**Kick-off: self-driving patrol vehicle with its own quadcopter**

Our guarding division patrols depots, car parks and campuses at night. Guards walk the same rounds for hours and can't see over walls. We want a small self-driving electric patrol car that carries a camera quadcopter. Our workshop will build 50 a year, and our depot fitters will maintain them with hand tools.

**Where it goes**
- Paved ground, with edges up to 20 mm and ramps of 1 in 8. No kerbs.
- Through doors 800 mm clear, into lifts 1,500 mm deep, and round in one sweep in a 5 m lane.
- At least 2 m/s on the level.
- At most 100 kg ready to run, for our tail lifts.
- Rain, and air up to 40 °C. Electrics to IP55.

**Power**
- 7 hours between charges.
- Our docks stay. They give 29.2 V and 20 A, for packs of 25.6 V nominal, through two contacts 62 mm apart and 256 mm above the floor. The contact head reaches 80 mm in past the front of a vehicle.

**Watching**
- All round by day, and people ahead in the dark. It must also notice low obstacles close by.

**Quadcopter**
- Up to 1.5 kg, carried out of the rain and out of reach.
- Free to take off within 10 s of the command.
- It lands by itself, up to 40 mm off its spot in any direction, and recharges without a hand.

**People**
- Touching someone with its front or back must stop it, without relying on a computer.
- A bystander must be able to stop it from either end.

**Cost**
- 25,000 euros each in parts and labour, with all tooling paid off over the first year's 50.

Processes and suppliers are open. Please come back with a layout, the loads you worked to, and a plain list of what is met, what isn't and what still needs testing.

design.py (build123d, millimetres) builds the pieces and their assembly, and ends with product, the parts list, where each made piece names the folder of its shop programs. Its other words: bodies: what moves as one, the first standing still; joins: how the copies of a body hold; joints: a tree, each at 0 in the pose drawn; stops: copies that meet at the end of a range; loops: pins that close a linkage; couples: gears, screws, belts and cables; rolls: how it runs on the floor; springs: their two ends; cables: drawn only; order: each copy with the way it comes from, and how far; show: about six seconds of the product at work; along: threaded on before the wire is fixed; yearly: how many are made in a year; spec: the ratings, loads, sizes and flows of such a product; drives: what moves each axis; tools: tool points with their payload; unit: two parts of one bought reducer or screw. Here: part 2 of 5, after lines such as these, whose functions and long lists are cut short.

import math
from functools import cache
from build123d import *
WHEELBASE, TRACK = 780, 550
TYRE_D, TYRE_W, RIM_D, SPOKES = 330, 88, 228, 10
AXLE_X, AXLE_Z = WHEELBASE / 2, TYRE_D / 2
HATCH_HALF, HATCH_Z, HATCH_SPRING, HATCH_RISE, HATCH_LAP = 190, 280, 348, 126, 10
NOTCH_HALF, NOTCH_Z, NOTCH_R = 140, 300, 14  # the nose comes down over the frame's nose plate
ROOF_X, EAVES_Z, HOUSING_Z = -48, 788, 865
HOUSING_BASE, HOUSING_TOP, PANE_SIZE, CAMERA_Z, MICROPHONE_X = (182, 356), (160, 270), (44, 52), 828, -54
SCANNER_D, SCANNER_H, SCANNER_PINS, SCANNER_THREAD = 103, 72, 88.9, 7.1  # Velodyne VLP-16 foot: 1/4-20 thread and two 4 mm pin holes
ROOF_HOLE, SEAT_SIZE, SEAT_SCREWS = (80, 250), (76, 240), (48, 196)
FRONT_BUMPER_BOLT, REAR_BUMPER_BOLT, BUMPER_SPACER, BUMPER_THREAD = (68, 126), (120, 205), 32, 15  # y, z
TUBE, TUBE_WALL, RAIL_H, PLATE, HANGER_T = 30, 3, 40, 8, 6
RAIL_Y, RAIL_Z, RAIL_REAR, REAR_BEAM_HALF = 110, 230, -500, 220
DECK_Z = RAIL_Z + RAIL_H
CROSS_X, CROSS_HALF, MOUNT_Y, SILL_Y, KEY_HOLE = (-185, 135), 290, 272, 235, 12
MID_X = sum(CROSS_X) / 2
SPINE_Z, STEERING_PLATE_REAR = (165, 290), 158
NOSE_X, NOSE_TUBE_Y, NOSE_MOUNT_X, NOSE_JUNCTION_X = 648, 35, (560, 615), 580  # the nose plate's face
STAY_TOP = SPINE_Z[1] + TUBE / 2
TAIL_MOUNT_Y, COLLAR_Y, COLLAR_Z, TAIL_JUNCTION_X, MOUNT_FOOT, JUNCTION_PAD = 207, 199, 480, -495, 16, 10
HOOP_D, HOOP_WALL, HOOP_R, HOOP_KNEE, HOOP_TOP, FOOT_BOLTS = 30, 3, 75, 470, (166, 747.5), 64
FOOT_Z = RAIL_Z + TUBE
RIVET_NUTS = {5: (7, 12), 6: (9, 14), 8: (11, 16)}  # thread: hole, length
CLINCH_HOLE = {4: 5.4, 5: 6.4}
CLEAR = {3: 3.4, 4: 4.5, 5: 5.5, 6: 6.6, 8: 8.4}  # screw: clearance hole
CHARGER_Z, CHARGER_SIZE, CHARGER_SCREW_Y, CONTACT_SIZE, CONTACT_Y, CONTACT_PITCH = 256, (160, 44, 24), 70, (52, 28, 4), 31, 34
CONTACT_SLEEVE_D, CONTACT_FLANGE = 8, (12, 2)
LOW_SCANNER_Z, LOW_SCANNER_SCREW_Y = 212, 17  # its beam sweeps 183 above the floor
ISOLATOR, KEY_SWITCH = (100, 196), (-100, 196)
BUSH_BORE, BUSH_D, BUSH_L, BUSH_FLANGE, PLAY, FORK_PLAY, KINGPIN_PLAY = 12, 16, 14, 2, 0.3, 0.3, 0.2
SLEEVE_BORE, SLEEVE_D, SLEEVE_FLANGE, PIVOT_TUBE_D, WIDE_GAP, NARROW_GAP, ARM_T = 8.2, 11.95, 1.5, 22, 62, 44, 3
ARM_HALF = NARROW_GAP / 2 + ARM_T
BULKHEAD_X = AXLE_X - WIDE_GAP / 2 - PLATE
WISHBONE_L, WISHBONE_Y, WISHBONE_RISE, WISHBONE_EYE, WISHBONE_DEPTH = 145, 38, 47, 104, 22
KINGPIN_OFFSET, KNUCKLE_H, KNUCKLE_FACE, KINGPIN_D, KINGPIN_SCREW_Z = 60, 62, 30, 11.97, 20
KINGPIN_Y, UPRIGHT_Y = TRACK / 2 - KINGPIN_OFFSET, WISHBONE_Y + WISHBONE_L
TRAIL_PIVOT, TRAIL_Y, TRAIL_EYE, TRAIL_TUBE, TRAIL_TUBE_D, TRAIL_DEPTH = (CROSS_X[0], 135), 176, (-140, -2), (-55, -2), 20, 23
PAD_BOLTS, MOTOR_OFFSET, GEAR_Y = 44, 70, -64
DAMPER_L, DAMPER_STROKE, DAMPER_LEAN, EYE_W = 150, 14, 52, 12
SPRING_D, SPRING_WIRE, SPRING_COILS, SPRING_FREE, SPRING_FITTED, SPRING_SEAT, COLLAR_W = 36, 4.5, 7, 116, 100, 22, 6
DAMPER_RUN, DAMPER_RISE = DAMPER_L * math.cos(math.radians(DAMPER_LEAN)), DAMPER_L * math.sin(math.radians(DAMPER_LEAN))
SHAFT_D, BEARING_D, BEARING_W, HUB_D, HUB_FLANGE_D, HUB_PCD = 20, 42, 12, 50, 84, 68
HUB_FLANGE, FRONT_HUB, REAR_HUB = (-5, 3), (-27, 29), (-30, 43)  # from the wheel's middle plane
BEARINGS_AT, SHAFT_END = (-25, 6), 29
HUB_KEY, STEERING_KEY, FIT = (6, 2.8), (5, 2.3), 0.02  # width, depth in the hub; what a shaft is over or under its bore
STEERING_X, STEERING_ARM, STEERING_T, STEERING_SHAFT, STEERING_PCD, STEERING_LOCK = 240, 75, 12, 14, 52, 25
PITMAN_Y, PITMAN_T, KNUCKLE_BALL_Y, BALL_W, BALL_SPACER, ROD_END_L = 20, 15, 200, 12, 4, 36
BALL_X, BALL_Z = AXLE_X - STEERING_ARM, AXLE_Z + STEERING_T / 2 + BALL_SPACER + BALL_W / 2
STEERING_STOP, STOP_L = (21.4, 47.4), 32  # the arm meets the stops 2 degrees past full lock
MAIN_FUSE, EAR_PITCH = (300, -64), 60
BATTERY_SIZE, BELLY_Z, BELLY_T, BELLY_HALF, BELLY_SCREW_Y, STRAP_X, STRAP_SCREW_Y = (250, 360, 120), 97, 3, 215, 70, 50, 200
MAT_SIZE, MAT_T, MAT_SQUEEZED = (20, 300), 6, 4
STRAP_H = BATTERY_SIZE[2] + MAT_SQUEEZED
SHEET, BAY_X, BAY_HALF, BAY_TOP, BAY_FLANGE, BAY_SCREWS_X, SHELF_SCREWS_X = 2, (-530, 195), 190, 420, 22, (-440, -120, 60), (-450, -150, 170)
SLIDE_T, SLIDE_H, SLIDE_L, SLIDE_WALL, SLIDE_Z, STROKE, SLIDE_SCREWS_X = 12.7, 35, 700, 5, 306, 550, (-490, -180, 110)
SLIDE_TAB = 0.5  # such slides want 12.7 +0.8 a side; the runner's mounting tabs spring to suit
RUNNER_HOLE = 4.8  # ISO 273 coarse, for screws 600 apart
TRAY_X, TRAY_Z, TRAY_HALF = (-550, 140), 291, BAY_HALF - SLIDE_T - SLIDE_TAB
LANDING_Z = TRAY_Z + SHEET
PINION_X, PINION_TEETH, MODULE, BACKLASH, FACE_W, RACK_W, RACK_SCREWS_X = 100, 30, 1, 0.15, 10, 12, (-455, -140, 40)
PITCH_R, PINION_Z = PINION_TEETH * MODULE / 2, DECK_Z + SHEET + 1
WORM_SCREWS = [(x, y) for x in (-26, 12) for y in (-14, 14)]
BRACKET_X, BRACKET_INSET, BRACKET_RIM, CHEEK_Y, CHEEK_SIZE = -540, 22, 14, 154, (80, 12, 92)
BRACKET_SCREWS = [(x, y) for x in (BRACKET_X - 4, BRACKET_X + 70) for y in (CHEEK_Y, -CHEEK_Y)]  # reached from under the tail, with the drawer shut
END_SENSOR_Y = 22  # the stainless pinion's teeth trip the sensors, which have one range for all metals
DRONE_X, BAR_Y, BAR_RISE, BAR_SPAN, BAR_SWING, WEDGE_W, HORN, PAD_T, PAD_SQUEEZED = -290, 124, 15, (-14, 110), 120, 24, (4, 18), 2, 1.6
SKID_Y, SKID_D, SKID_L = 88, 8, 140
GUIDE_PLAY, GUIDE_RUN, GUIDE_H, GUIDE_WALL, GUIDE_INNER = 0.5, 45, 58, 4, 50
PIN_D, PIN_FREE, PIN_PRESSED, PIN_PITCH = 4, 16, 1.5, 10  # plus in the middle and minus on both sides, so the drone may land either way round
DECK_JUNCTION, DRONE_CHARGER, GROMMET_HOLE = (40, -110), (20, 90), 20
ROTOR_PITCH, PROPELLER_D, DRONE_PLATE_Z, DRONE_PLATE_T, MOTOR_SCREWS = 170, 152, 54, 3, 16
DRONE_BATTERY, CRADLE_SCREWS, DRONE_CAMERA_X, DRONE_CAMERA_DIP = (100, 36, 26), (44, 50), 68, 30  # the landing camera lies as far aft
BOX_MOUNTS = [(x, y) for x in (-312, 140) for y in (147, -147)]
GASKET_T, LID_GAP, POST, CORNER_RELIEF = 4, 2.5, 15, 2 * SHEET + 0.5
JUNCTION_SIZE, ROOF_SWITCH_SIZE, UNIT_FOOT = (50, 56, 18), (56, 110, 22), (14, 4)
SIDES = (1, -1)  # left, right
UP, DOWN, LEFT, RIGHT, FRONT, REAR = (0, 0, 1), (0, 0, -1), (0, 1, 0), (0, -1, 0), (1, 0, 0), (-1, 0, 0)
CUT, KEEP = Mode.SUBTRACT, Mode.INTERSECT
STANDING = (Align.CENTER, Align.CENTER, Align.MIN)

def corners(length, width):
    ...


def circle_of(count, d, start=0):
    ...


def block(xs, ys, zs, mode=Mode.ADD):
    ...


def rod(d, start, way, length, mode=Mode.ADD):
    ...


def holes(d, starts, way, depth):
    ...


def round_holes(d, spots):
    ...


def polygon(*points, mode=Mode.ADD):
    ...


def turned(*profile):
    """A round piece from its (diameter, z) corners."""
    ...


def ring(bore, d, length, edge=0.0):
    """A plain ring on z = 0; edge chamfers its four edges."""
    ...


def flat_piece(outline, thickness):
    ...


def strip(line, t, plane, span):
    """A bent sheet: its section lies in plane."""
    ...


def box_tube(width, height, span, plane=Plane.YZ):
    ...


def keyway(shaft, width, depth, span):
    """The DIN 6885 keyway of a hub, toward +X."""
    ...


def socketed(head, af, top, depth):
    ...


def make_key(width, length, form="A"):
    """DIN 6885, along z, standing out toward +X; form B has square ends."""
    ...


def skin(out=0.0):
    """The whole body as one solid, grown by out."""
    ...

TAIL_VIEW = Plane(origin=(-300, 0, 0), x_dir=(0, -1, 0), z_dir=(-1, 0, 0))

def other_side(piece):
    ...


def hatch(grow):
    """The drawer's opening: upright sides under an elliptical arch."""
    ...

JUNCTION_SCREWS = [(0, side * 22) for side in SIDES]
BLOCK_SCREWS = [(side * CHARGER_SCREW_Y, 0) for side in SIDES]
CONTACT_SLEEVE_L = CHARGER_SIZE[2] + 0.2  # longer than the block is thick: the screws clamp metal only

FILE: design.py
def make_camera_plate():
    with BuildSketch() as outline:
        polygon((-79, -40), (79, -40), (71, 38), (-71, 38))
        fillet(outline.vertices(), 5)
        RectangleRounded(PANE_SIZE[0] + 0.6, PANE_SIZE[1] + 0.6, 3.3, mode=CUT)
        round_holes(9, [(MICROPHONE_X, -20)])
    return flat_piece(outline.sketch, SHEET)


def make_camera_window():
    with BuildSketch() as outline:
        RectangleRounded(*PANE_SIZE, 3)
    return flat_piece(outline.sketch, SHEET)


def make_camera():
    """Looks along +X through an M12 lens.."""
    with BuildPart() as camera:
        block((-22, 0), (-16, 16), (-16, 13))
        block((-15, -5), (-26, 26), (10, 13))
        rod(15, (0, 0, 0), FRONT, 12)
        holes(3.3, [(-10, side * 21, 10) for side in SIDES], UP, 3)
    return camera.part


def make_microphone():
    return turned((0, 0), (8, 0), (8, -9), (0, -9))


def make_scanner():
    with BuildPart() as scanner:
        add(turned((0, 0), (SCANNER_D, 0), (SCANNER_D, 19), (20, 19), (20, 57), (SCANNER_D, 57), (SCANNER_D, SCANNER_H - 4), (SCANNER_D - 8, SCANNER_H), (0, SCANNER_H)))
        holes(6.35, [(0, 0, 0)], UP, SCANNER_THREAD)
        holes(4, [(0, side * SCANNER_PINS / 2, 0) for side in SIDES], UP, 5.5)
    return scanner.part


def make_scanner_head():
    with BuildPart() as head:
        add(turned((20.1, 19.1), (SCANNER_D - 2, 19.1), (SCANNER_D - 2, 56.9), (20.1, 56.9)))
        holes(22, [(SCANNER_D / 2, side * 13, 38) for side in SIDES], REAR, 9)  # sending and receiving lenses
    return head.part


def make_hole_plug():
    return turned((0, -6), (9.4, -6), (11.2, -4), (10, -4), (10, -3), (11.2, -1.5), (10, -1.5), (10, 0), (13, 0), (11, 1), (0, 1.2))


def make_scanner_screw():
    return socketed(turned((0, -12.7), (6.35, -12.7), (6.35, 0), (11.1, 0), (11.1, 1), (6, 3.4), (0, 3.4)), 4, 3.4, 2)


def make_satellite_antenna():
    return turned((0, 0), (48, 0), (48, 9), (38, 14), (0, 14))


# ---------------------------------------------------------------- frame


def make_rail():
    with BuildPart() as rail:
        add(box_tube(TUBE, RAIL_H, (RAIL_REAR, BULKHEAD_X)))
        holes(RIVET_NUTS[5][0], [(x, 0, RAIL_H / 2) for x in BAY_SCREWS_X], DOWN, 5)
    return rail.part


def with_body_holes(tube, high, spots):
    """A body screw and its key go in from below."""
    with BuildPart() as drilled:
        add(tube)
        holes(KEY_HOLE, [(x, 0, -high / 2) for x in spots], UP, 5)
        holes(CLEAR[6], [(x, 0, high / 2) for x in spots], DOWN, 5)
    return drilled.part


def make_rear_beam():
    return with_body_holes(box_tube(TUBE, RAIL_H, (-REAR_BEAM_HALF, REAR_BEAM_HALF)), RAIL_H, (TAIL_MOUNT_Y, -TAIL_MOUNT_Y))


NOSE_TUBE_X = (AXLE_X + WIDE_GAP / 2 + PLATE, NOSE_X - HANGER_T)


def make_nose_tube():
    return box_tube(TUBE, TUBE, NOSE_TUBE_X)


def make_nose_stay():
    return with_body_holes(make_nose_tube(), TUBE, NOSE_MOUNT_X)


ISOLATOR_SCREWS = [(ISOLATOR[0], ISOLATOR[1] + k * EAR_PITCH / 2) for k in SIDES]


def make_nose_plate():
    """Takes the loads of bumper and dock, and carries what is worked from outside; drawn in y and z."""
    half = [(NOTCH_HALF - 6, FRONT_BUMPER_BOLT[1] - 16), (NOTCH_HALF - 6, NOTCH_Z - 6), (40, STAY_TOP)]
    with BuildSketch() as outline:
        polygon(*half, *((-y, z) for y, z in half[::-1]))
        fillet(outline.vertices(), 10)
        with Locations((0, CHARGER_Z)):
            RectangleRounded(2 * CONTACT_Y + CONTACT_PITCH + 22, 22, 6, mode=CUT)  # the contacts' terminals stand clear in it
        round_holes(CLEAR[8], [(side * FRONT_BUMPER_BOLT[0], FRONT_BUMPER_BOLT[1]) for side in SIDES])
        round_holes(CLEAR[4], [(side * LOW_SCANNER_SCREW_Y, LOW_SCANNER_Z) for side in SIDES])
        round_holes(10, [(0, LOW_SCANNER_Z), *((side * NOSE_TUBE_Y, SPINE_Z[0]) for side in SIDES)])  # the scanner's lead; vents
        round_holes(26, [ISOLATOR])
        round_holes(22.3, [KEY_SWITCH])
        round_holes(4, ISOLATOR_SCREWS + [(y, CHARGER_Z) for y, _ in BLOCK_SCREWS])
    return flat_piece(outline.sketch, HANGER_T)


def make_bumper_lug():
    """Welded on the rear beam's back; the origin is its hole."""
    with BuildSketch() as outline:
        with Locations((0, -16)):
            RectangleRounded(44, DECK_Z + 10 - REAR_BUMPER_BOLT[1], 8, align=(Align.CENTER, Align.MIN))
        round_holes(CLEAR[8], [(0, 0)])
    return flat_piece(outline.sketch, HANGER_T)


def make_cross_tube():
    with BuildPart() as tube:
        add(box_tube(TUBE, TUBE, (-CROSS_HALF, CROSS_HALF)))
        holes(RIVET_NUTS[6][0], [(side * BELLY_SCREW_Y, 0, -TUBE / 2) for side in SIDES], UP, 5)
    return with_body_holes(tube.part, TUBE, (MOUNT_Y, -MOUNT_Y))


def make_sill():
    with BuildPart() as sill:
        add(box_tube(TUBE, TUBE, (CROSS_X[0] - TUBE / 2, CROSS_X[1] + TUBE / 2)))
        holes(RIVET_NUTS[8][0], [(ROOF_X + k * FOOT_BOLTS / 2, 0, TUBE / 2) for k in SIDES], DOWN, 5)
    return sill.part


def make_spine():
    return box_tube(TUBE, TUBE, (-WIDE_GAP / 2, WIDE_GAP / 2))


REAR_EYE = (TRAIL_PIVOT[0] + TRAIL_EYE[0], TRAIL_PIVOT[1] + TRAIL_EYE[1])
REAR_TOP_EYE = (REAR_EYE[0] + DAMPER_RUN, REAR_EYE[1] + DAMPER_RISE)
FRONT_EYE = (WISHBONE_Y + WISHBONE_EYE, AXLE_Z + WISHBONE_RISE)
FRONT_TOP_EYE = (FRONT_EYE[0] - DAMPER_RUN, FRONT_EYE[1] + DAMPER_RISE)
WISHBONE_Z = (AXLE_Z + WISHBONE_RISE, AXLE_Z - WISHBONE_RISE)


def make_hanger():
    """Carries the trailing frame's pivot and the top of its damper; drawn in x and z."""
    x, z = TRAIL_PIVOT
    with BuildSketch() as outline:
        polygon((x + 23, z - 18), (x + 23, RAIL_Z + 10), (x - 30, DECK_Z - 2), (x - 67, DECK_Z - 2), (x - 67, RAIL_Z + 5), (x - 19, z - 18))
        fillet(outline.vertices(), 12)
        with Locations((x, RAIL_Z - TUBE / 2)):
            Rectangle(TUBE + 0.3, TUBE + 0.3, mode=CUT)
        round_holes(CLEAR[8], [TRAIL_PIVOT, REAR_TOP_EYE])
    return flat_piece(outline.sketch, HANGER_T)


def make_bulkhead():
    """Carries the wishbones' pivots and the tops of the dampers; drawn in y and z."""
    waist, shoulder, top = WISHBONE_Y + 18, RAIL_Y + TUBE / 2 + 4, FRONT_TOP_EYE[1] + 18
    half = [(waist, WISHBONE_Z[1] - 16), (waist, RAIL_Z - 42), (shoulder, RAIL_Z - 14), (shoulder, DECK_Z + 10), (waist + 10, top)]
    with BuildSketch() as outline:
        polygon(*half, *((-y, z) for y, z in half[::-1]))
        fillet(outline.vertices(), 8)
        round_holes(CLEAR[8], [(side * y, z) for side in SIDES for y, z in (FRONT_TOP_EYE, *((WISHBONE_Y, z) for z in WISHBONE_Z))])
        round_holes(12, [(0, z) for z in SPINE_Z])  # vents
        round_holes(36, [(side * 58, DECK_Z + 4) for side in SIDES])
    return flat_piece(outline.sketch, PLATE)


FUSE_SCREWS = [(MAIN_FUSE[0] + k * EAR_PITCH / 2, MAIN_FUSE[1]) for k in SIDES]
STEERING_STOPS = [(STEERING_X + STEERING_STOP[0], side * STEERING_STOP[1]) for side in SIDES]


def make_steering_plate():
    with BuildSketch() as outline:
        with Locations((STEERING_PLATE_REAR, 0)):
            Rectangle(BULKHEAD_X - STEERING_PLATE_REAR, 2 * RAIL_Y + TUBE - 10, align=(Align.MIN, Align.CENTER))
        fillet(outline.vertices().group_by(Axis.X)[0], 8)
        round_holes(36.3, [(STEERING_X, 0)])
        round_holes(CLEAR[5], [(STEERING_X + x, y) for x, y in circle_of(4, STEERING_PCD, 45)])
        round_holes(8, STEERING_STOPS)
        round_holes(4, FUSE_SCREWS)
    return flat_piece(outline.sketch, PLATE)


HOOP_LINE = [(SILL_Y, FOOT_Z + PLATE), (SILL_Y, HOOP_KNEE), HOOP_TOP]


def make_hoop():
    points = [(0, y, z) for y, z in HOOP_LINE] + [(0, -y, z) for y, z in HOOP_LINE[::-1]]
    with BuildPart() as hoop:
        with BuildLine():
            FilletPolyline(*points, radius=HOOP_R)
        with BuildSketch(Plane(origin=points[0])):
            Circle(HOOP_D / 2)
            Circle(HOOP_D / 2 - HOOP_WALL, mode=CUT)
        sweep()
    return hoop.part


def make_hoop_foot():
    with BuildSketch() as outline:
        RectangleRounded(FOOT_BOLTS + 28, TUBE + 8, 6)
        round_holes(9, [(k * FOOT_BOLTS / 2, 0) for k in (1, 0, -1)])
    return flat_piece(outline.sketch, PLATE)


def foot_screws(size):
    """A unit has a foot at two opposite corners."""
    return [(k * (size[0] - UNIT_FOOT[0]) / 2, k * (size[1] - UNIT_FOOT[0]) / 2) for k in SIDES]


def make_scanner_seat():
    with BuildSketch() as outline:
        RectangleRounded(*SEAT_SIZE, 8)
        round_holes(5, corners(*SEAT_SCREWS))
        round_holes(4, foot_screws(ROOF_SWITCH_SIZE))
    return flat_piece(outline.sketch, PLATE)


STRAP_SCREWS = [(k * STRAP_X, side * STRAP_SCREW_Y) for k in SIDES for side in SIDES]


def make_belly_tray():
    wall, rim, floor, top = BATTERY_SIZE[0] / 2 + 5 + BELLY_T / 2, CROSS_X[1] - MID_X + TUBE / 2, BELLY_Z + BELLY_T / 2, RAIL_Z - TUBE - BELLY_T / 2
    with BuildPart() as tray:
        add(strip([(-rim, top), (-wall, top), (-wall, floor), (wall, floor), (wall, top), (rim, top)], BELLY_T, Plane.XZ, (-BELLY_HALF, BELLY_HALF)))
        with BuildSketch(Plane.YZ):
            half = [(BELLY_HALF + 1, BELLY_Z - 1), (BELLY_HALF + 1, BELLY_Z + 24), (120, top - 22), (120, RAIL_Z)]
            polygon(*half, *((-y, z) for y, z in half[::-1]))
        extrude(amount=rim + 1, both=True, mode=KEEP)
        holes(7, [(x - MID_X, side * BELLY_SCREW_Y, RAIL_Z) for x in CROSS_X for side in SIDES], DOWN, 40)
        holes(CLINCH_HOLE[5], [(x, y, BELLY_Z) for x, y in STRAP_SCREWS], UP, BELLY_T)
    return tray.part


def make_battery_strap():
    leg, top = BATTERY_SIZE[1] / 2 + 3 + SHEET / 2, STRAP_H + SHEET / 2
    with BuildPart() as strap:
        add(strip([(-BELLY_HALF + 3, SHEET / 2), (-leg, SHEET / 2), (-leg, top), (leg, top), (leg, SHEET / 2), (BELLY_HALF - 3, SHEET / 2)], SHEET, Plane.YZ, (-12, 12)))
        holes(6, [(0, side * STRAP_SCREW_Y, 0) for side in SIDES], UP, SHEET)
    return strap.part


def make_battery_mat():
    with BuildSketch() as outline:
        RectangleRounded(*MAT_SIZE, 4)
    return flat_piece(outline.sketch, MAT_T)


def make_battery():
    length, width, height = BATTERY_SIZE
    with BuildPart() as battery:
        Box(length, width, height, align=STANDING)
        fillet(battery.edges().filter_by(Axis.Z), 8)
        block((70, 106), (-width / 2 - 22, -width / 2), (height - 60, height - 16))  # SB50 plug
    return battery.part


def with_ears(body, high):
    with BuildPart() as unit:
        add(body)
        with BuildSketch():
            SlotCenterToCenter(EAR_PITCH, 14)
        extrude(amount=high)
        holes(CLEAR[4], [(k * EAR_PITCH / 2, 0, 0) for k in SIDES], UP, high)
    return unit.part


def make_isolator():
    with BuildPart() as switch:
        add(turned((0, -14), (25, -14), (25, 0), (44, 0), (44, 32), (0, 32)))
        block((-12, 12), (-3, 3), (-26, -14))
    return with_ears(switch.part, 4)


def make_main_fuse():
    with BuildPart() as holder:
        Box(48, 26, 26, align=STANDING)
        fillet(holder.edges().group_by(Axis.Z)[-1], 4)
    return with_ears(holder.part, 4)


# ---------------------------------------------------------------- suspension


def channel(depth, high, span, plane):
    middle = ARM_HALF - ARM_T / 2
    return strip([(-middle, high), (-middle, ARM_T / 2 - depth), (middle, ARM_T / 2 - depth), (middle, high)], ARM_T, plane, span)


def make_wishbone():
    """The inner pivot is the X axis; the arm reaches toward +Y."""
    with BuildPart() as arm:
        add(channel(WISHBONE_DEPTH, 16, (-WISHBONE_L - 16, 16), Plane.XZ))
        with BuildSketch(Plane.YZ):
            with Locations((WISHBONE_L / 2, 0)):
                SlotCenterToCenter(WISHBONE_L, 30)
                Rectangle(WISHBONE_L - 46, WISHBONE_DEPTH + 1, align=(Align.CENTER, Align.MAX))
            round_holes(PIVOT_TUBE_D + 0.2, [(0, 0)])
            round_holes(CLEAR[8], [(WISHBONE_EYE, 0), (WISHBONE_L, 0)])
        extrude(amount=ARM_HALF + 1, both=True, mode=KEEP)
    return arm.part


AXLE_FROM_PIVOT = -AXLE_X - TRAIL_PIVOT[0]


def make_trailing_arm():
    """The pivot is the Y axis; the arm trails toward -X."""
    tail = AXLE_FROM_PIVOT - 38
    with BuildPart() as arm:
        add(channel(TRAIL_DEPTH, 17, (tail - 1, 17), Plane.YZ))
        with BuildSketch(Plane.XZ):
            polygon((0, 16), (TRAIL_EYE[0] - 14, 16), (TRAIL_EYE[0] - 36, 5), (tail, 5), (tail, -TRAIL_DEPTH - 1), (-24, -TRAIL_DEPTH - 1), (-24, -16), (0, -16))
            Circle(16)
            round_holes(PIVOT_TUBE_D + 0.2, [(0, 0)])
            round_holes(CLEAR[8], [TRAIL_EYE])
            round_holes(6, [TRAIL_TUBE])  # vents the cross tube
        extrude(amount=ARM_HALF + 1, both=True, mode=KEEP)
        holes(9, [(AXLE_FROM_PIVOT + k * PAD_BOLTS / 2, 0, -TRAIL_DEPTH) for k in SIDES], UP, ARM_T)
    return arm.part


def make_trailing_tube():
    return ring(TRAIL_TUBE_D - 4, TRAIL_TUBE_D, 2 * (TRAIL_Y - ARM_HALF))


def bushed(gap):
    """The length of a bore that takes two bushes and runs in that fork."""
    return gap - FORK_PLAY - 2 * BUSH_FLANGE - PLAY


PIVOT_TUBE_L = bushed(WIDE_GAP - 2 * SLEEVE_FLANGE)
HATS = {  # bore, spigot's diameter and length, collar's diameter, whole length; on a pivot two meet in the middle
    "Long sleeve": (SLEEVE_BORE, SLEEVE_D, (WIDE_GAP - FORK_PLAY) / 2 - SLEEVE_FLANGE, 20, (WIDE_GAP - FORK_PLAY) / 2),
    "Long spacer": (SLEEVE_BORE, SLEEVE_D, (EYE_W + PLAY) / 2, 16, (WIDE_GAP - FORK_PLAY) / 2),
    "Short spacer": (SLEEVE_BORE, SLEEVE_D, (EYE_W + PLAY) / 2, 16, (NARROW_GAP - FORK_PLAY) / 2),
    "Contact sleeve": (4.2, CONTACT_SLEEVE_D, CONTACT_SLEEVE_L, CONTACT_FLANGE[0], CONTACT_SLEEVE_L + CONTACT_FLANGE[1]),
}
HAT_EDGE, HAT_LEAD = 0.3, 0.7


@cache
def make_hat(name):
    """A sleeve with a collar; its spigot's end lies on z = 0."""
    bore, d, spigot, collar, length = HATS[name]
    outside = [(d - 2 * HAT_EDGE, 0), (d, HAT_EDGE), (d, spigot), (collar, spigot), (collar, length - HAT_LEAD), (collar - 2 * HAT_LEAD, length)]
    return turned(*outside, (bore + 2 * HAT_EDGE, length), (bore, length - HAT_EDGE), (bore, HAT_EDGE), (bore + 2 * HAT_EDGE, 0))


RINGS = {  # bore, outside, length, chamfer
    "Pivot tube": (BUSH_D, PIVOT_TUBE_D, PIVOT_TUBE_L, 0.5),
    "Short sleeve": (SLEEVE_BORE, SLEEVE_D, NARROW_GAP - FORK_PLAY, 0.3),
    "Bumper spacer": (8.5, 20, BUMPER_SPACER, 0.5),
    "Wheel spacer": (20.2, 27, BEARINGS_AT[0] + KINGPIN_OFFSET - KNUCKLE_FACE, 0.4),
    "Bearing spacer": (20.2, 27, BEARINGS_AT[1] - BEARINGS_AT[0] - BEARING_W, 0.4),
    "Spring collar": (24, SPRING_D + 2, COLLAR_W, 0.5),
    "Steering stop": (8.2, 16, STOP_L, 0.5),
    "Ball spacer": (8.2, SLEEVE_D, BALL_SPACER, 0.3),
}
COLLAR_HOLES = [(Vector(x, y, COLLAR_W / 2), Vector(-x, -y).normalized()) for x, y in circle_of(4, SPRING_D + 2)]


@cache
def make_ring(name):
    return ring(*RINGS[name])


def make_spring_collar():
    """Two lock each other on the damper's thread; a hook spanner goes in the holes."""
    with BuildPart() as collar:
        add(make_ring("Spring collar"))
        for spot, way in COLLAR_HOLES:
            rod(3, spot, tuple(way), 4, CUT)
    return collar.part


EAR_IN = KNUCKLE_H / 2 + KINGPIN_PLAY / 2 + BUSH_FLANGE
EAR_OUT = KNUCKLE_H / 2 + 16 - 0.3


def upright_outline():
    """x is outboard from the pivots, y is up."""
    reach = KINGPIN_Y - UPRIGHT_Y
    half = [(1, EAR_IN), (reach + 15, EAR_IN), (reach + 15, EAR_OUT), (13, EAR_OUT), (13, WISHBONE_RISE + 13), (-13, WISHBONE_RISE + 13)]
    with BuildSketch() as outline:
        polygon(*half, *((x, -y) for x, y in half[::-1]))
        fillet([v for v in outline.vertices() if abs(v.Y) > WISHBONE_RISE + 12], 5)
        fillet([v for v in outline.vertices() if abs(v.X - 1) < 0.01 or abs(v.X - 13) < 0.01 and abs(abs(v.Y) - EAR_OUT) < 0.01], 7.5)
    return outline.sketch


def make_upright():
    """The pivots lie along Z, the kingpin along Y."""
    thick, reach = bushed(NARROW_GAP), KINGPIN_Y - UPRIGHT_Y
    with BuildPart() as upright:
        extrude(upright_outline(), amount=thick / 2, both=True)
        holes(BUSH_D, [(0, k * WISHBONE_RISE, -thick / 2) for k in SIDES], UP, thick)
        holes(BUSH_D, [(reach, -EAR_OUT, 0)], LEFT, 2 * EAR_OUT)
    return upright.part


KNUCKLE_BALL = (-STEERING_ARM, KNUCKLE_BALL_Y - KINGPIN_Y)
KNUCKLE_BOSS, KNUCKLE_BACK, SPINDLE_HEAD, SPINDLE_HOLE = 18, -14, (-13, -8), 12.5
KINGPIN_SCREWS = [(KNUCKLE_BOSS, 0, k * KINGPIN_SCREW_Z) for k in SIDES]


def knuckle_outline():
    x, y = KNUCKLE_BALL
    rounded = {(x - 11, y - 11): 10, (x + 14, y - 11): 20, (-38, KNUCKLE_BACK): 20, (KNUCKLE_BOSS, KNUCKLE_BACK): 8, (KNUCKLE_BOSS, KNUCKLE_FACE): 2, (-24, KNUCKLE_FACE): 10, (x - 11, y + 11): 10}
    with BuildSketch() as outline:
        polygon(*rounded)
        for corner, radius in rounded.items():
            fillet(outline.vertices().sort_by_distance((*corner, 0))[0], radius)
    return outline.sketch


def make_knuckle():
    """The kingpin is the Z axis, the spindle the Y axis."""
    with BuildPart() as knuckle:
        extrude(knuckle_outline(), amount=KNUCKLE_H / 2, both=True)
        for k in SIDES:
            block((-100, -KNUCKLE_BOSS), (-40, 40), (k * STEERING_T / 2, k * KNUCKLE_H), CUT)
        holes(SHAFT_D, [(0, -20, 0)], LEFT, 60)
        holes(26, [(0, SPINDLE_HEAD[1], 0)], RIGHT, 10)
        holes(BUSH_BORE, [(0, 0, -KNUCKLE_H / 2)], UP, KNUCKLE_H)
        holes(6, KINGPIN_SCREWS, REAR, KNUCKLE_BOSS)
        holes(8, [(*KNUCKLE_BALL, -STEERING_T / 2)], UP, STEERING_T)
    return knuckle.part


KINGPIN = [(KINGPIN_D - 2, -EAR_OUT), (KINGPIN_D, 1 - EAR_OUT), (KINGPIN_D, EAR_OUT + 0.3), (16, EAR_OUT + 0.3), (16, EAR_OUT + 5.3)]


def make_kingpin():
    """One pin through both bushes, the knuckle and its spindle; two set screws hold it in the knuckle."""
    return turned((0, KINGPIN[0][1]), *KINGPIN, (0, KINGPIN[-1][1]))


SPINDLE_SHOULDER = KINGPIN_OFFSET + BEARINGS_AT[1] + BEARING_W - 1
SPINDLE = [(25, SPINDLE_HEAD[0]), (25, SPINDLE_HEAD[1]), (SHAFT_D + 2 * FIT, SPINDLE_HEAD[1]), (SHAFT_D + 2 * FIT, KNUCKLE_FACE - 1), (SHAFT_D - FIT, KNUCKLE_FACE), (SHAFT_D - FIT, SPINDLE_SHOULDER - 0.6), (SHAFT_D - 1.2, SPINDLE_SHOULDER), (16, SPINDLE_SHOULDER), (16, SPINDLE_SHOULDER + 22), (14, SPINDLE_SHOULDER + 23)]


def make_spindle():
    """Pressed in with its cross hole in line with the kingpin."""
    with BuildPart() as spindle:
        add(turned((0, SPINDLE[0][1]), *SPINDLE, (0, SPINDLE[-1][1])))
        holes(SPINDLE_HOLE, [(0, -SHAFT_D, 0)], LEFT, 2 * SHAFT_D)
    return spindle.part


def eye(z):
    rod(19, (-EYE_W / 2, 0, z), FRONT, EYE_W)


def make_damper():
    """The lower eye is the origin; both eyes lie along X."""
    with BuildPart() as damper:
        add(turned((8.2, 62), (23.6, 62), (23.6, 112), (24, 112), (24, 138), (10, 138), (10, 143), (0, 143), (0, 88 + DAMPER_STROKE), (16, 88 + DAMPER_STROKE), (16, 80 - DAMPER_STROKE), (8.2, 80 - DAMPER_STROKE)))
        eye(DAMPER_L)
        holes(BUSH_BORE, [(-10, 0, DAMPER_L)], FRONT, 20)
    return damper.part


def make_damper_rod():
    with BuildPart() as piston:
        add(turned((0, 7), (10, 7), (10, SPRING_SEAT - 7), (SPRING_D + 2, SPRING_SEAT - 3), (SPRING_D + 2, SPRING_SEAT), (8, SPRING_SEAT), (8, 80), (15.8, 80), (15.8, 88), (0, 88)))
        eye(0)
        holes(BUSH_BORE, [(-10, 0, 0)], FRONT, 20)
    return piston.part


def make_spring():
    return ring(SPRING_D - 2 * SPRING_WIRE, SPRING_D, SPRING_FITTED)


# ---------------------------------------------------------------- steering

PITMAN_Z = BALL_Z + BALL_W / 2 + BALL_SPACER
TIE_ROD_L, TIE_ROD_THREAD = KNUCKLE_BALL_Y - PITMAN_Y - 2 * (ROD_END_L - 14), 22
TIE_ROD = [(6.6, 0), (8, 0.7), (8, 24), (10, 24), (10, TIE_ROD_L - 24), (8, TIE_ROD_L - 24), (8, TIE_ROD_L - 0.7), (6.6, TIE_ROD_L)]


def steering_arm_outline():
    ends = [(STEERING_ARM, side * PITMAN_Y) for side in SIDES]
    with BuildSketch() as outline:
        polygon((-5, -4), *ends[::-1], (-5, 4))
        offset(amount=11)
        round_holes(8, ends)
        round_holes(STEERING_SHAFT, [(0, 0)])
        round_holes(24, [(44, 0)])
    return outline.sketch


def make_steering_arm():
    with BuildPart() as arm:
        extrude(steering_arm_outline(), amount=PITMAN_T, dir=UP)
        keyway(STEERING_SHAFT, *STEERING_KEY, (0, PITMAN_T))
    return arm.part


def make_steering_motor():
    with BuildPart() as motor:
        add(turned((18.2, -4), (36, -4), (36, 0), (62, 0), (62, 72), (57, 72), (57, 150), (40, 150), (40, 170), (0, 170), (0, 30.1), (30.2, 30.1), (30.2, 9.9), (18.2, 9.9)))
        holes(5, [(x, y, 0) for x, y in circle_of(4, STEERING_PCD, 45)], UP, 12)
    return motor.part


def make_steering_shaft():
    seat, end = PITMAN_Z + PITMAN_T - RAIL_Z, PITMAN_Z + 0.5 - RAIL_Z
    with BuildPart() as shaft:
        add(turned((0, end), (STEERING_SHAFT - FIT, end), (STEERING_SHAFT - FIT, seat), (18, seat), (18, 10), (30, 10), (30, 30), (0, 30)))
        block((STEERING_SHAFT / 2 - 3, STEERING_SHAFT), (-STEERING_KEY[0] / 2, STEERING_KEY[0] / 2), (end, seat), CUT)
        holes(5, [(0, 0, end)], UP, 14)
    return shaft.part


def make_rod_end():
    """The ball lies at the origin; the shank points along +X."""
    with BuildPart() as housing:
        Cylinder(12, 9)
        rod(12.5, (10, 0, 0), FRONT, ROD_END_L - 10)
        Sphere(8.05, mode=CUT)
        holes(8, [(ROD_END_L, 0, 0)], REAR, 18)
    return housing.part


def make_rod_end_ball():
    with BuildPart() as ball:
        Sphere(8)
        Cylinder(9, BALL_W, mode=KEEP)
        Cylinder(4.02, BALL_W, mode=CUT)
    return ball.part


def make_tie_rod():
    return turned((0, 0), *TIE_ROD, (0, TIE_ROD_L))


# ---------------------------------------------------------------- wheels; z points outboard


def make_tyre():
    with BuildPart() as tyre:
        with BuildSketch(Plane.XZ):
            for wall, mode in ((0, Mode.ADD), (7, CUT)):
                bead, crown, side = 101.5 - bool(wall), TYRE_D / 2 - wall, TYRE_W / 2 - wall
                with BuildLine():
                    flank = [(RIM_D / 2 + 1, 25 - wall), (123, side - 5), (136, side), (153, side - 8 + wall * 0.3), (crown - 2, 19), (crown, 0)]
                    flank[3] = (flank[3][0] - wall * 0.7, flank[3][1])
                    Spline(*flank, *((r, -z) for r, z in flank[-2::-1]))
                    Polyline(flank[0], (bead, 25 - wall), (bead, wall - 25), (flank[0][0], wall - 25))
                make_face(mode=mode)
            with Locations(*((TYRE_D / 2 - drop, z) for drop, z in ((0, 7), (0, -7), (2.5, 21), (2.5, -21)))):
                Rectangle(6, 3, mode=CUT)  # tread grooves
        revolve()
    return tyre.part


def make_rim():
    face = HUB_FLANGE[1]
    with BuildPart() as rim:
        add(turned((203, -25), (RIM_D, -25), (RIM_D, -29), (202, -29), (195, -23), (195, 6), (188, 10), (188, 22), (204, 29), (RIM_D, 29), (RIM_D, 25), (203, 25)))
        add(turned((HUB_D + 0.1, face), (58, face), (58, 24), (55, 27), (HUB_D + 0.1, 27)))
        with BuildSketch(Plane.XY.offset(11)):
            with PolarLocations(61, SPOKES):
                Trapezoid(9, 68, 88.7, rotation=-90)
        extrude(amount=11)
        for x, y in circle_of(SPOKES // 2, HUB_PCD):
            rod(11, (x, y, face), UP, 13)
        holes(6, [(x, y, face) for x, y in circle_of(SPOKES // 2, HUB_PCD)], UP, 10)
        rod(8, (0, 99, 0), RIGHT, 24)  # the valve
    return rim.part


def hub_outside(span):
    return [(HUB_D - 1, span[0]), (HUB_D, span[0] + 0.5), (HUB_D, HUB_FLANGE[0]), (HUB_FLANGE_D, HUB_FLANGE[0]), (HUB_FLANGE_D, HUB_FLANGE[1]), (HUB_D, HUB_FLANGE[1]), (HUB_D, span[1] - 1), (HUB_D - 2, span[1])]


SEAT_D = BEARING_D - FIT
FRONT_BORE = [(SEAT_D + 1, FRONT_HUB[1]), (SEAT_D, FRONT_HUB[1] - 0.5), (SEAT_D, BEARINGS_AT[1]), (36, BEARINGS_AT[1]), (36, BEARINGS_AT[0] + BEARING_W), (SEAT_D, BEARINGS_AT[0] + BEARING_W), (SEAT_D, FRONT_HUB[0] + 0.5), (SEAT_D + 1, FRONT_HUB[0])]
REAR_BORE = [(32, REAR_HUB[1]), (30, REAR_HUB[1] - 1), (30, SHAFT_END + 1), (SHAFT_D, SHAFT_END + 1), (SHAFT_D, REAR_HUB[0] + 0.5), (SHAFT_D + 1, REAR_HUB[0])]
HUB_CAP = [(BEARING_D - 1, -6), (BEARING_D + 2 * FIT, -5.5), (BEARING_D + 2 * FIT, 0), (HUB_D - 2, 0), (HUB_D - 2, 9), (38, 15)]
HUB_CAP_BORE = [(32, 12.5), (32, 10), (38, 7), (38, -6)]


def make_front_hub():
    with BuildPart() as hub:
        add(turned(*hub_outside(FRONT_HUB), *FRONT_BORE))
        holes(CLEAR[6], [(x, y, HUB_FLANGE[0]) for x, y in circle_of(SPOKES // 2, HUB_PCD)], UP, 8)
    return hub.part


def make_rear_hub():
    with BuildPart() as hub:
        add(turned(*hub_outside(REAR_HUB), *REAR_BORE))
        holes(CLEAR[6], [(x, y, HUB_FLANGE[0]) for x, y in circle_of(SPOKES // 2, HUB_PCD)], UP, 8)
        keyway(SHAFT_D, *HUB_KEY, REAR_HUB)
    return hub.part


def make_hub_cap():
    return turned(*HUB_CAP, (0, HUB_CAP[-1][1]), (0, HUB_CAP_BORE[0][1]), *HUB_CAP_BORE)


# ---------------------------------------------------------------- transaxle, about the middle of the rear axle

TUBE_END = TRACK / 2 + REAR_HUB[0] - 6
AXLE_BEARINGS = [GEAR_Y + 28, GEAR_Y - 40, TUBE_END - 21, 9 - TUBE_END]
MOTOR_Y = (GEAR_Y + 26, GEAR_Y + 134)


def make_transaxle():
    pad_z = TRAIL_PIVOT[1] - TRAIL_DEPTH + ARM_T - AXLE_Z
    with BuildPart() as case:
        with BuildSketch(Plane.XZ.offset(-GEAR_Y)):
            Circle(60)
            with Locations((MOTOR_OFFSET, 0)):
                Circle(46)
            make_hull()
        extrude(amount=26, both=True)
        rod(36, (0, -TUBE_END, 0), LEFT, 2 * TUBE_END)
        rod(50, (0, GEAR_Y - 46, 0), LEFT, 92)
        for side in SIDES:
            rod(50, (0, side * TUBE_END, 0), (0, -side, 0), 27)
            block((-32, 32), (side * TRAIL_Y - 18, side * TRAIL_Y + 18), (pad_z, 0))
        holes(8, [(k * PAD_BOLTS / 2, side * TRAIL_Y, pad_z) for side in SIDES for k in SIDES], UP, 20)
        holes(28, [(0, -TUBE_END, 0)], LEFT, 2 * TUBE_END)
        holes(BEARING_D, [(0, y, 0) for y in AXLE_BEARINGS], LEFT, BEARING_W)
        for side in SIDES:
            holes(BEARING_D, [(0, side * TUBE_END, 0)], (0, -side, 0), 7)
        holes(110, [(0, GEAR_Y - 20, 0)], LEFT, 40)
        holes(44, [(MOTOR_OFFSET, GEAR_Y - 20, 0)], LEFT, 40)
        holes(12.2, [(MOTOR_OFFSET, GEAR_Y, 0)], LEFT, 30)
    return case.part


def half_shaft(inboard):
    """z runs outboard from the wheel's middle plane."""
    with BuildPart() as shaft:
        add(turned((0, inboard), (SHAFT_D, inboard), (SHAFT_D, REAR_HUB[0] - 15), (25, REAR_HUB[0] - 15), (25, REAR_HUB[0]), (SHAFT_D - FIT, REAR_HUB[0]), (SHAFT_D - FIT, SHAFT_END), (0, SHAFT_END)))
        with Locations((SHAFT_D / 2 - 3.5, 0, 0)):
            add(make_key(6, 40), mode=CUT)
        holes(8, [(0, 0, SHAFT_END)], DOWN, 22)
    return shaft.part


def make_long_half_shaft():
    return half_shaft(GEAR_Y + 2 - TRACK / 2)


def make_short_half_shaft():
    return half_shaft(2 - GEAR_Y - TRACK / 2)


def make_differential():
    return turned((SHAFT_D, -18), (60, -18), (60, -9), (106, -9), (106, 9), (60, 9), (60, 18), (SHAFT_D + 0.2, 18), (SHAFT_D + 0.2, 0), (SHAFT_D, 0))


def make_axle_seal():
    return turned((27, 0), (BEARING_D, 0), (BEARING_D, 7), (27, 7), (22.8, 3.5))


def make_drive_motor():
    length = MOTOR_Y[1] - MOTOR_Y[0]
    with BuildPart() as motor:
        add(turned((12.1, 0), (86, 0), (86, length), (12.1, length), (12.1, length - 12), (53, length - 12), (53, 12), (12.1, 12)))
        block((38, 52), (-14, 14), (30, 80))  # sockets
    return motor.part

def make_drive_rotor():
    length = MOTOR_Y[1] - MOTOR_Y[0]
    return turned((0, -35), (32, -35), (32, -17), (12, -17), (12, 12.1), (52, 12.1), (52, length - 12.1), (12, length - 12.1), (12, length + 14), (58, length + 14), (58, length + 20), (0, length + 20))


def make_brake():
    with BuildPart() as brake:
        add(turned((12.4, 0), (76, 0), (76, 38), (0, 38), (0, 20.3), (60, 20.3), (60, 13.7), (12.4, 13.7)))
        block((-6, 6), (30, 54), (30, 34))  # release lever
    return brake.part


def make_wheel_encoder():
    with BuildPart() as encoder:
        add(ring(36, 48, 14))
        block((-32, -20), (-8, 8), (0, 14))
    return encoder.part


# ---------------------------------------------------------------- drone bay and drawer

BAY_SCREWS = [(x, side * RAIL_Y) for side in SIDES for x in BAY_SCREWS_X]
SHELF_SCREWS = [(x, side * (BAY_HALF + 16)) for x in SHELF_SCREWS_X for side in SIDES]
END_SENSORS_X = (PINION_X, PINION_X - STROKE)
RACK_SCREWS = [(x, -PITCH_R - RACK_W / 2) for x in RACK_SCREWS_X]
DRAWER_MOTOR_SCREWS = [(PINION_X + x, y) for x, y in WORM_SCREWS]
END_SENSOR_SCREWS = [(x + k * 11, END_SENSOR_Y + 3) for x in END_SENSORS_X for k in SIDES]
LOOP_HOLE, SENSOR_HOLE, TRAY_HOLE = (-160, -45), (40, 76), (115, -125)  # the loop's fixed end lies at mid-stroke
SHELF_X = (BAY_X[0] + 60, BAY_X[1])
SLIDE_X = (BAY_X[0], BAY_X[0] + SLIDE_L)


def make_bay():
    """Shut at the front and sides against the tyres' spray; the two corner slits are filled with sealant"""
    wall, floor, top, front = BAY_HALF + SHEET / 2, DECK_Z + SHEET / 2, BAY_TOP - SHEET / 2, BAY_X[1] - SHEET / 2
    edge, inside = BAY_HALF + SHEET + BAY_FLANGE, BAY_HALF + SHEET - CORNER_RELIEF
    with BuildPart() as bay:
        add(strip([(-edge, top), (-wall, top), (-wall, floor), (wall, floor), (wall, top), (edge, top)], SHEET, Plane.YZ, (BAY_X[0], BAY_X[1] - CORNER_RELIEF)))
        add(strip([(0, floor), (front, floor), (front, BAY_TOP - 0.5)], SHEET, Plane.XZ, (-inside, inside)))
        block((BAY_X[1] - SHEET, BAY_X[1]), (-BAY_HALF - SHEET, BAY_HALF + SHEET), (DECK_Z + 8, BAY_TOP - 0.5))
        block((BAY_X[0], SHELF_X[0]), (-edge, edge), (BAY_TOP - CORNER_RELIEF, BAY_TOP), CUT)  # the tail lamps pass here
        floor_holes = {
            CLEAR[5]: BAY_SCREWS,
            CLINCH_HOLE[4]: END_SENSOR_SCREWS + RACK_SCREWS,
            KEY_HOLE: BRACKET_SCREWS[2:],
            GROMMET_HOLE: [LOOP_HOLE, SENSOR_HOLE],
        }
        for d, spots in floor_holes.items():
            holes(d, [(x, y, DECK_Z) for x, y in spots], UP, SHEET)
        holes(CLEAR[4], [(x, -edge, SLIDE_Z + 6) for x in SLIDE_SCREWS_X], LEFT, 2 * edge)
        holes(CLINCH_HOLE[4], [(x, y, BAY_TOP) for x, y in SHELF_SCREWS], DOWN, SHEET)
    return bay.part


def make_shelf():
    with BuildSketch() as outline:
        for start, half in ((SHELF_X[0], BAY_HALF + SHEET + BAY_FLANGE), (BAY_X[0] + 6, BAY_HALF + SHEET)):
            with Locations((start, 0)):
                RectangleRounded(SHELF_X[1] - start, 2 * half, 8, align=(Align.MIN, Align.CENTER))
        round_holes(5, SHELF_SCREWS)
        round_holes(CLINCH_HOLE[5], BOX_MOUNTS)
    return flat_piece(outline.sketch, SHEET)


def slide_section(play):
    """The runner's section; y points inward from the bay's wall."""
    with BuildSketch() as section:
        half = [(SLIDE_WALL + play, 13 - play), (9 - play, 13 - play), (9 - play, 10 - play), (SLIDE_T, 10 - play)]
        polygon(*half, *((y, -z) for y, z in half[::-1]))
    return section.sketch


def make_slide():
    with BuildPart() as slide:
        block(SLIDE_X, (0, SLIDE_T - 1.5), (-SLIDE_H / 2, SLIDE_H / 2))
        extrude(Plane.YZ.offset(SLIDE_X[0]) * slide_section(0), amount=SLIDE_L, dir=FRONT, mode=CUT)
        block((SLIDE_X[1] - 25 - STROKE, SLIDE_X[1] - 10), (SLIDE_WALL - 2, SLIDE_WALL), (-2, 2), CUT)  # the runner's stop lug travels here
        holes(4, [(x, 0, k * 6) for x in SLIDE_SCREWS_X for k in SIDES], LEFT, SLIDE_WALL)
    return slide.part


def make_slide_runner():
    with BuildPart() as runner:
        extrude(Plane.YZ.offset(SLIDE_X[0]) * slide_section(0.1), amount=SLIDE_L - 5, dir=FRONT)
        block((SLIDE_X[1] - 25, SLIDE_X[1] - 10), (SLIDE_WALL - 1.8, SLIDE_WALL + 0.2), (-1.8, 1.8))
        for x in SLIDE_SCREWS_X:
            block((x + 5, x + 25), (SLIDE_T, SLIDE_T + SLIDE_TAB), (-7, 7))
        holes(4, [(x + 15, SLIDE_T + SLIDE_TAB, 0) for x in SLIDE_SCREWS_X], RIGHT, 6)
    return runner.part


SERVO_Y, BEARER_SCREWS, HOUSING_SCREWS = BAR_Y - 10, 12, 37
BEARER_X, SERVO_X = DRONE_X + BAR_SPAN[0] - 6.3, DRONE_X + BAR_SPAN[1] + 14
CLAMP_SCREWS = [(x, side * y + k * reach) for x, y, reach in ((BEARER_X, BAR_Y, BEARER_SCREWS), (SERVO_X - 4, SERVO_Y, HOUSING_SCREWS)) for side in SIDES for k in SIDES]
PIN_BLOCK_SCREWS = [(k * 28, 0) for k in SIDES]
GUIDE_SCREWS = [(k * x, y) for x, y in ((55, 104), (100, 70)) for k in SIDES]
DECK_SCREWS = CLAMP_SCREWS + [(DRONE_X + x, y) for x, y in PIN_BLOCK_SCREWS] + [(DRONE_X + x, side * y) for side in SIDES for x, y in GUIDE_SCREWS]
BEACON = (DRONE_X - DRONE_CAMERA_X, 0)
CHARGER_SCREWS, BEACON_SCREWS = ([(x, y + k * EAR_PITCH / 2) for k in SIDES] for x, y in (DRONE_CHARGER, BEACON))
DECK_NUTS = [(DECK_JUNCTION[0], DECK_JUNCTION[1] + y) for _, y in JUNCTION_SCREWS] + CHARGER_SCREWS + BEACON_SCREWS


def make_tray():
    wall, floor = TRAY_HALF - SHEET / 2, TRAY_Z + SHEET / 2
    floor_holes = {
        CLEAR[3]: DECK_SCREWS,
        CLEAR[4]: DRAWER_MOTOR_SCREWS + BRACKET_SCREWS,
        CLINCH_HOLE[4]: DECK_NUTS,
        KEY_HOLE: [(PINION_X, 0), *RACK_SCREWS],  # the rack is pushed to the pinion and tightened through these
        GROMMET_HOLE: [TRAY_HOLE],
    }
    with BuildPart() as tray:
        add(strip([(-wall, SLIDE_Z + 15), (-wall, floor), (wall, floor), (wall, SLIDE_Z + 15)], SHEET, Plane.YZ, TRAY_X))
        holes(RUNNER_HOLE, [(x + 15, -TRAY_HALF, SLIDE_Z) for x in SLIDE_SCREWS_X], LEFT, 2 * TRAY_HALF)
        for d, spots in floor_holes.items():
            holes(d, [(x, y, TRAY_Z) for x, y in spots], UP, SHEET)
    return tray.part


def make_drawer_bracket():
    """The frame of the drawer's front, with a cheek on each side that ties it to the tray."""
    length, thick, high = CHEEK_SIZE
    with BuildPart() as bracket:
        with BuildSketch(TAIL_VIEW.offset(TAIL_VIEW.origin.X - BRACKET_X)):
            add(hatch(-BRACKET_INSET) - hatch(-BRACKET_INSET - BRACKET_RIM))
            with Locations((0, LANDING_Z)):
                Rectangle(2 * (HATCH_HALF - BRACKET_INSET), 24, align=(Align.CENTER, Align.MIN))
                Rectangle(BRACKET_RIM, HATCH_SPRING + HATCH_RISE - BRACKET_INSET - 5 - LANDING_Z, align=(Align.CENTER, Align.MIN))
        extrude(amount=40)
        add(skin(0), mode=KEEP)
        with BuildSketch(*(Plane(origin=(BRACKET_X, side * CHEEK_Y, LANDING_Z), x_dir=FRONT, z_dir=RIGHT) for side in SIDES)):
            polygon((-10, 0), (length, 0), (length, 14), (0, high), (-10, high))
        extrude(amount=thick / 2, both=True)
        holes(5, [(x, y, LANDING_Z) for x, y in BRACKET_SCREWS], UP, 11)
    return bracket.part


def make_drawer_motor():
    with BuildPart() as motor:
        block((-38, 20), (-20, 20), (-32, 0))
        rod(31, (-38, 0, -16.5), REAR, 70)
        holes(4, [(x, y, 0) for x, y in WORM_SCREWS], DOWN, 8)
        holes(8.1, [(0, 0, 0)], DOWN, 12)
        holes(24.2, [(0, 0, -11.9)], DOWN, 10.2)
    return motor.part


def make_drawer_shaft():
    with BuildPart() as shaft:
        add(turned((0, -22), (24, -22), (24, -12), (7.98, -12), (7.98, LANDING_Z - PINION_Z), (0, LANDING_Z - PINION_Z)))
        block((3, 5), (-4, 4), (3, 40), CUT)  # the set screw's flat
    return shaft.part


PRESSURE_ANGLE, TOOTH_W = math.radians(20), math.pi * MODULE / 2 - BACKLASH / 2


def make_pinion():
    """One tooth points to -Y."""
    base, root = PITCH_R * math.cos(PRESSURE_ANGLE), PITCH_R - 1.25 * MODULE
    involute = lambda r: math.tan(math.acos(base / r)) - math.acos(base / r)
    flank = [(r, TOOTH_W / 2 / PITCH_R + involute(PITCH_R) - involute(max(r, base))) for r in (root, base, PITCH_R - MODULE / 2, PITCH_R, PITCH_R + MODULE / 2, PITCH_R + MODULE)]
    tooth = [(r, -half) for r, half in flank] + flank[::-1]
    with BuildPart() as pinion:
        with BuildSketch():
            polygon(*((r * math.sin(a + k * math.tau / PINION_TEETH), -r * math.cos(a + k * math.tau / PINION_TEETH)) for k in range(PINION_TEETH) for r, a in tooth))
        extrude(amount=FACE_W)
        rod(20, (0, 0, FACE_W), UP, 7)
        holes(8, [(0, 0, 0)], UP, FACE_W + 7)
        holes(4, [(0, 0, FACE_W + 3.5)], FRONT, 11)
    return pinion.part


def make_rack():
    """Its pitch line is the X axis, with a gap under the shut drawer's pinion."""
    pitch, slope = math.pi * MODULE, math.tan(PRESSURE_ANGLE)
    tooth = [(side * (TOOTH_W / 2 - y * slope), y) for side, y in ((-1, -1.25 * MODULE), (-1, MODULE), (1, MODULE), (1, -1.25 * MODULE))]
    teeth = [(PINION_X + (k + 0.5) * pitch + x, y) for k in range(-round((STROKE + 20) / pitch), 6) for x, y in tooth]
    with BuildPart() as rack:
        with BuildSketch():
            polygon(*teeth, (teeth[-1][0], MODULE - RACK_W), (teeth[0][0], MODULE - RACK_W))
        extrude(amount=FACE_W)
        holes(5.5, [(x, y + PITCH_R, 0) for x, y in RACK_SCREWS], UP, FACE_W)  # the mesh is set in their play
    return rack.part


def make_end_sensor():
    with BuildPart() as sensor:
        block((-16, 16), (-5, 8), (0, 9))
        holes(CLEAR[4], [(k * 11, 3, 0) for k in SIDES], UP, 9)
    return sensor.part


@cache
def make_clamp_bar_right():
    """Turns about X; its wedge lies on the skid, and swings back under the funnel's face."""
    reach, under = BAR_Y - SKID_Y + 8, SKID_D + PAD_SQUEEZED - BAR_RISE
    with BuildPart() as bar:
        rod(14, (BAR_SPAN[0], 0, 0), FRONT, BAR_SPAN[1] - BAR_SPAN[0])
        rod(10, (BAR_SPAN[0], 0, 0), REAR, 12)
        rod(24, (BAR_SPAN[1], 0, 0), REAR, 8)
        with BuildSketch(Plane.YZ):
            polygon((0, under), (reach, under), (reach, under + 3), (0, 6))
        extrude(amount=WEDGE_W / 2, both=True)
        with BuildSketch(Plane.YZ.offset(BAR_SPAN[1])):
            Rectangle(HORN[0] + 0.2, HORN[1] + 0.4)  # takes the servo's horn
        extrude(amount=-5, mode=CUT)
    return bar.part


def make_clamp_bar_left():
    return other_side(make_clamp_bar_right())


def make_clamp_pad():
    with BuildSketch() as outline:
        RectangleRounded(WEDGE_W - 2, 14, 2)
    return flat_piece(outline.sketch, PAD_T)


def make_bar_bearer():
    with BuildPart() as bearer:
        with BuildSketch(Plane.YZ):
            Rectangle(2 * BEARER_SCREWS + 10, 11, align=(Align.CENTER, Align.MIN))
            Rectangle(22, BAR_RISE, align=(Align.CENTER, Align.MIN))
            with Locations((0, BAR_RISE)):
                Circle(11)
                Circle(5.2, mode=CUT)
        extrude(amount=6, both=True)
        holes(2.4, [(0, k * BEARER_SCREWS, 0) for k in SIDES], UP, 9)
    return bearer.part


SERVO_SCREWS = corners(48, 10)


def make_servo_housing():
    """The servo's lugs lie on the face x = 0."""
    with BuildPart() as housing:
        block((-9, 0), (-30, 30), (0, BAR_RISE + 14))
        block((-9, 0), (-43, 43), (0, 11))
        block((-11, 3), (-20.3, 20.3), (BAR_RISE - 10.3, BAR_RISE + 10.3), CUT)
        holes(2.4, [(0, y, BAR_RISE + z) for y, z in SERVO_SCREWS], REAR, 9)
        holes(2.4, [(-4, k * HOUSING_SCREWS, 0) for k in SIDES], UP, 9)
    return housing.part


def make_servo():
    with BuildPart() as servo:
        block((-12, 27), (-20, 20), (-10, 10))
        block((0, 2.5), (-27.5, 27.5), (-9, 9))
        holes(3.4, [(0, y, z) for y, z in SERVO_SCREWS], FRONT, 3)
        holes(6.1, [(-12, 10, 0)], FRONT, 4)
        holes(12.2, [(-8.1, 10, 0)], FRONT, 4.2)
    return servo.part


def make_servo_output():
    with BuildPart() as shaft:
        add(turned((0, 4), (12, 4), (12, 8), (6, 8), (6, 13), (0, 13)))
        with Locations((0, 0, 13)):
            Box(*HORN, 5.5, align=STANDING)
    return shaft.part


def make_landing_guide():
    """The left half of the funnel that centres the skids, about the drone's middle."""
    end, side = SKID_L / 2 + GUIDE_PLAY, SKID_Y + SKID_D / 2 + GUIDE_PLAY
    with BuildPart() as guide:
        block((-end, end), (side, GUIDE_SCREWS[0][1]), (0, SKID_D / 2))
        for x, y in GUIDE_SCREWS:
            rod(10, (x, y, 0), UP, GUIDE_H)
        for wall, mode in ((GUIDE_WALL, Mode.ADD), (0, CUT)):
            for z, run in ((0, 0), (SKID_D / 2, 0), (GUIDE_H, GUIDE_RUN)):
                with BuildSketch(Plane.XY.offset(z)):
                    Rectangle(2 * (end + run + wall), 2 * (side + run + wall))
            loft(ruled=True, mode=mode)
        split(bisect_by=Plane.XZ.offset(-GUIDE_INNER), keep=Keep.BOTTOM)
        block((-WEDGE_W / 2 - 1.5, WEDGE_W / 2 + 1.5), (side, TRAY_HALF), (SKID_D / 2, GUIDE_H), CUT)
        holes(2.4, [(x, y, 0) for x, y in GUIDE_SCREWS], UP, 9)
    return guide.part


def make_beacon():
    with BuildPart() as beacon:
        Box(44, 36, 10, align=STANDING)
        fillet(beacon.edges().filter_by(Axis.Z), 3)
    return with_ears(beacon.part, 5)


def make_drone_charger():
    with BuildPart() as charger:
        Box(44, 60, 22, align=STANDING)
        fillet(charger.edges().filter_by(Axis.Z), 3)
    return with_ears(charger.part, 5)


CRADLE_FLOOR, CHARGING_PINS = DRONE_PLATE_Z - DRONE_BATTERY[2], [(k * PIN_PITCH, 0) for k in (1, 0, -1)]
PIN_FOOT = CRADLE_FLOOR + PIN_PRESSED - PIN_FREE


def make_pin_block():
    with BuildPart() as pins:
        block((-16, 16), (-8, 8), (0, PIN_FOOT + 8))
        block((-34, 34), (-6, 6), (0, 11))
        holes(2.4, [(x, y, 0) for x, y in PIN_BLOCK_SCREWS], UP, 9)
        holes(PIN_D + 0.2, [(x, y, PIN_FOOT) for x, y in CHARGING_PINS], UP, 8)
        holes(2.5, [(x, -8, PIN_FOOT + 2) for x, _ in CHARGING_PINS], LEFT, 16)  # leads
    return pins.part


def make_charging_pin():
    """As the battery presses it in by PIN_PRESSED."""
    return turned((0, PIN_FOOT), (PIN_D, PIN_FOOT), (PIN_D, PIN_FOOT + 11), (2.4, PIN_FOOT + 11), (2.4, CRADLE_FLOOR), (0, CRADLE_FLOOR))


# ---------------------------------------------------------------- quadcopter, about the middle of the landing deck

ROTORS = corners(ROTOR_PITCH, ROTOR_PITCH)
DRONE_TOP = DRONE_PLATE_Z + DRONE_PLATE_T
MOTOR_SPOTS = circle_of(4, MOTOR_SCREWS * math.sqrt(2), 0)
DRONE_CAMERA_SCREWS = corners(2 * DRONE_CAMERA_X, 18)


def rotor_place(x, y, z):
    return Pos(x, y, z) * Rot(0, 0, math.degrees(math.atan2(y, x)))


MOTOR_HOLES = [(rotor_place(x, y, 0) * Pos(*spot)).position for x, y in ROTORS for spot in MOTOR_SPOTS]
DRONE_FRAME_HOLES = {3.2: [*MOTOR_HOLES, *corners(*CRADLE_SCREWS), *DRONE_CAMERA_SCREWS], 8: [(-23, 0)]}


def drone_frame_outline():
    with BuildSketch() as outline:
        for angle in (45, -45):
            Rectangle(ROTOR_PITCH * math.sqrt(2), 20, rotation=angle)
        with Locations(*ROTORS):
            Circle(17)
        Rectangle(76, 66)
        Rectangle(2 * DRONE_CAMERA_X + 16, 36)
        fillet(outline.vertices(), 2)
        for d, spots in DRONE_FRAME_HOLES.items():
            round_holes(d, spots)
    return outline.sketch


def make_drone_frame():
    return flat_piece(drone_frame_outline(), DRONE_PLATE_T)
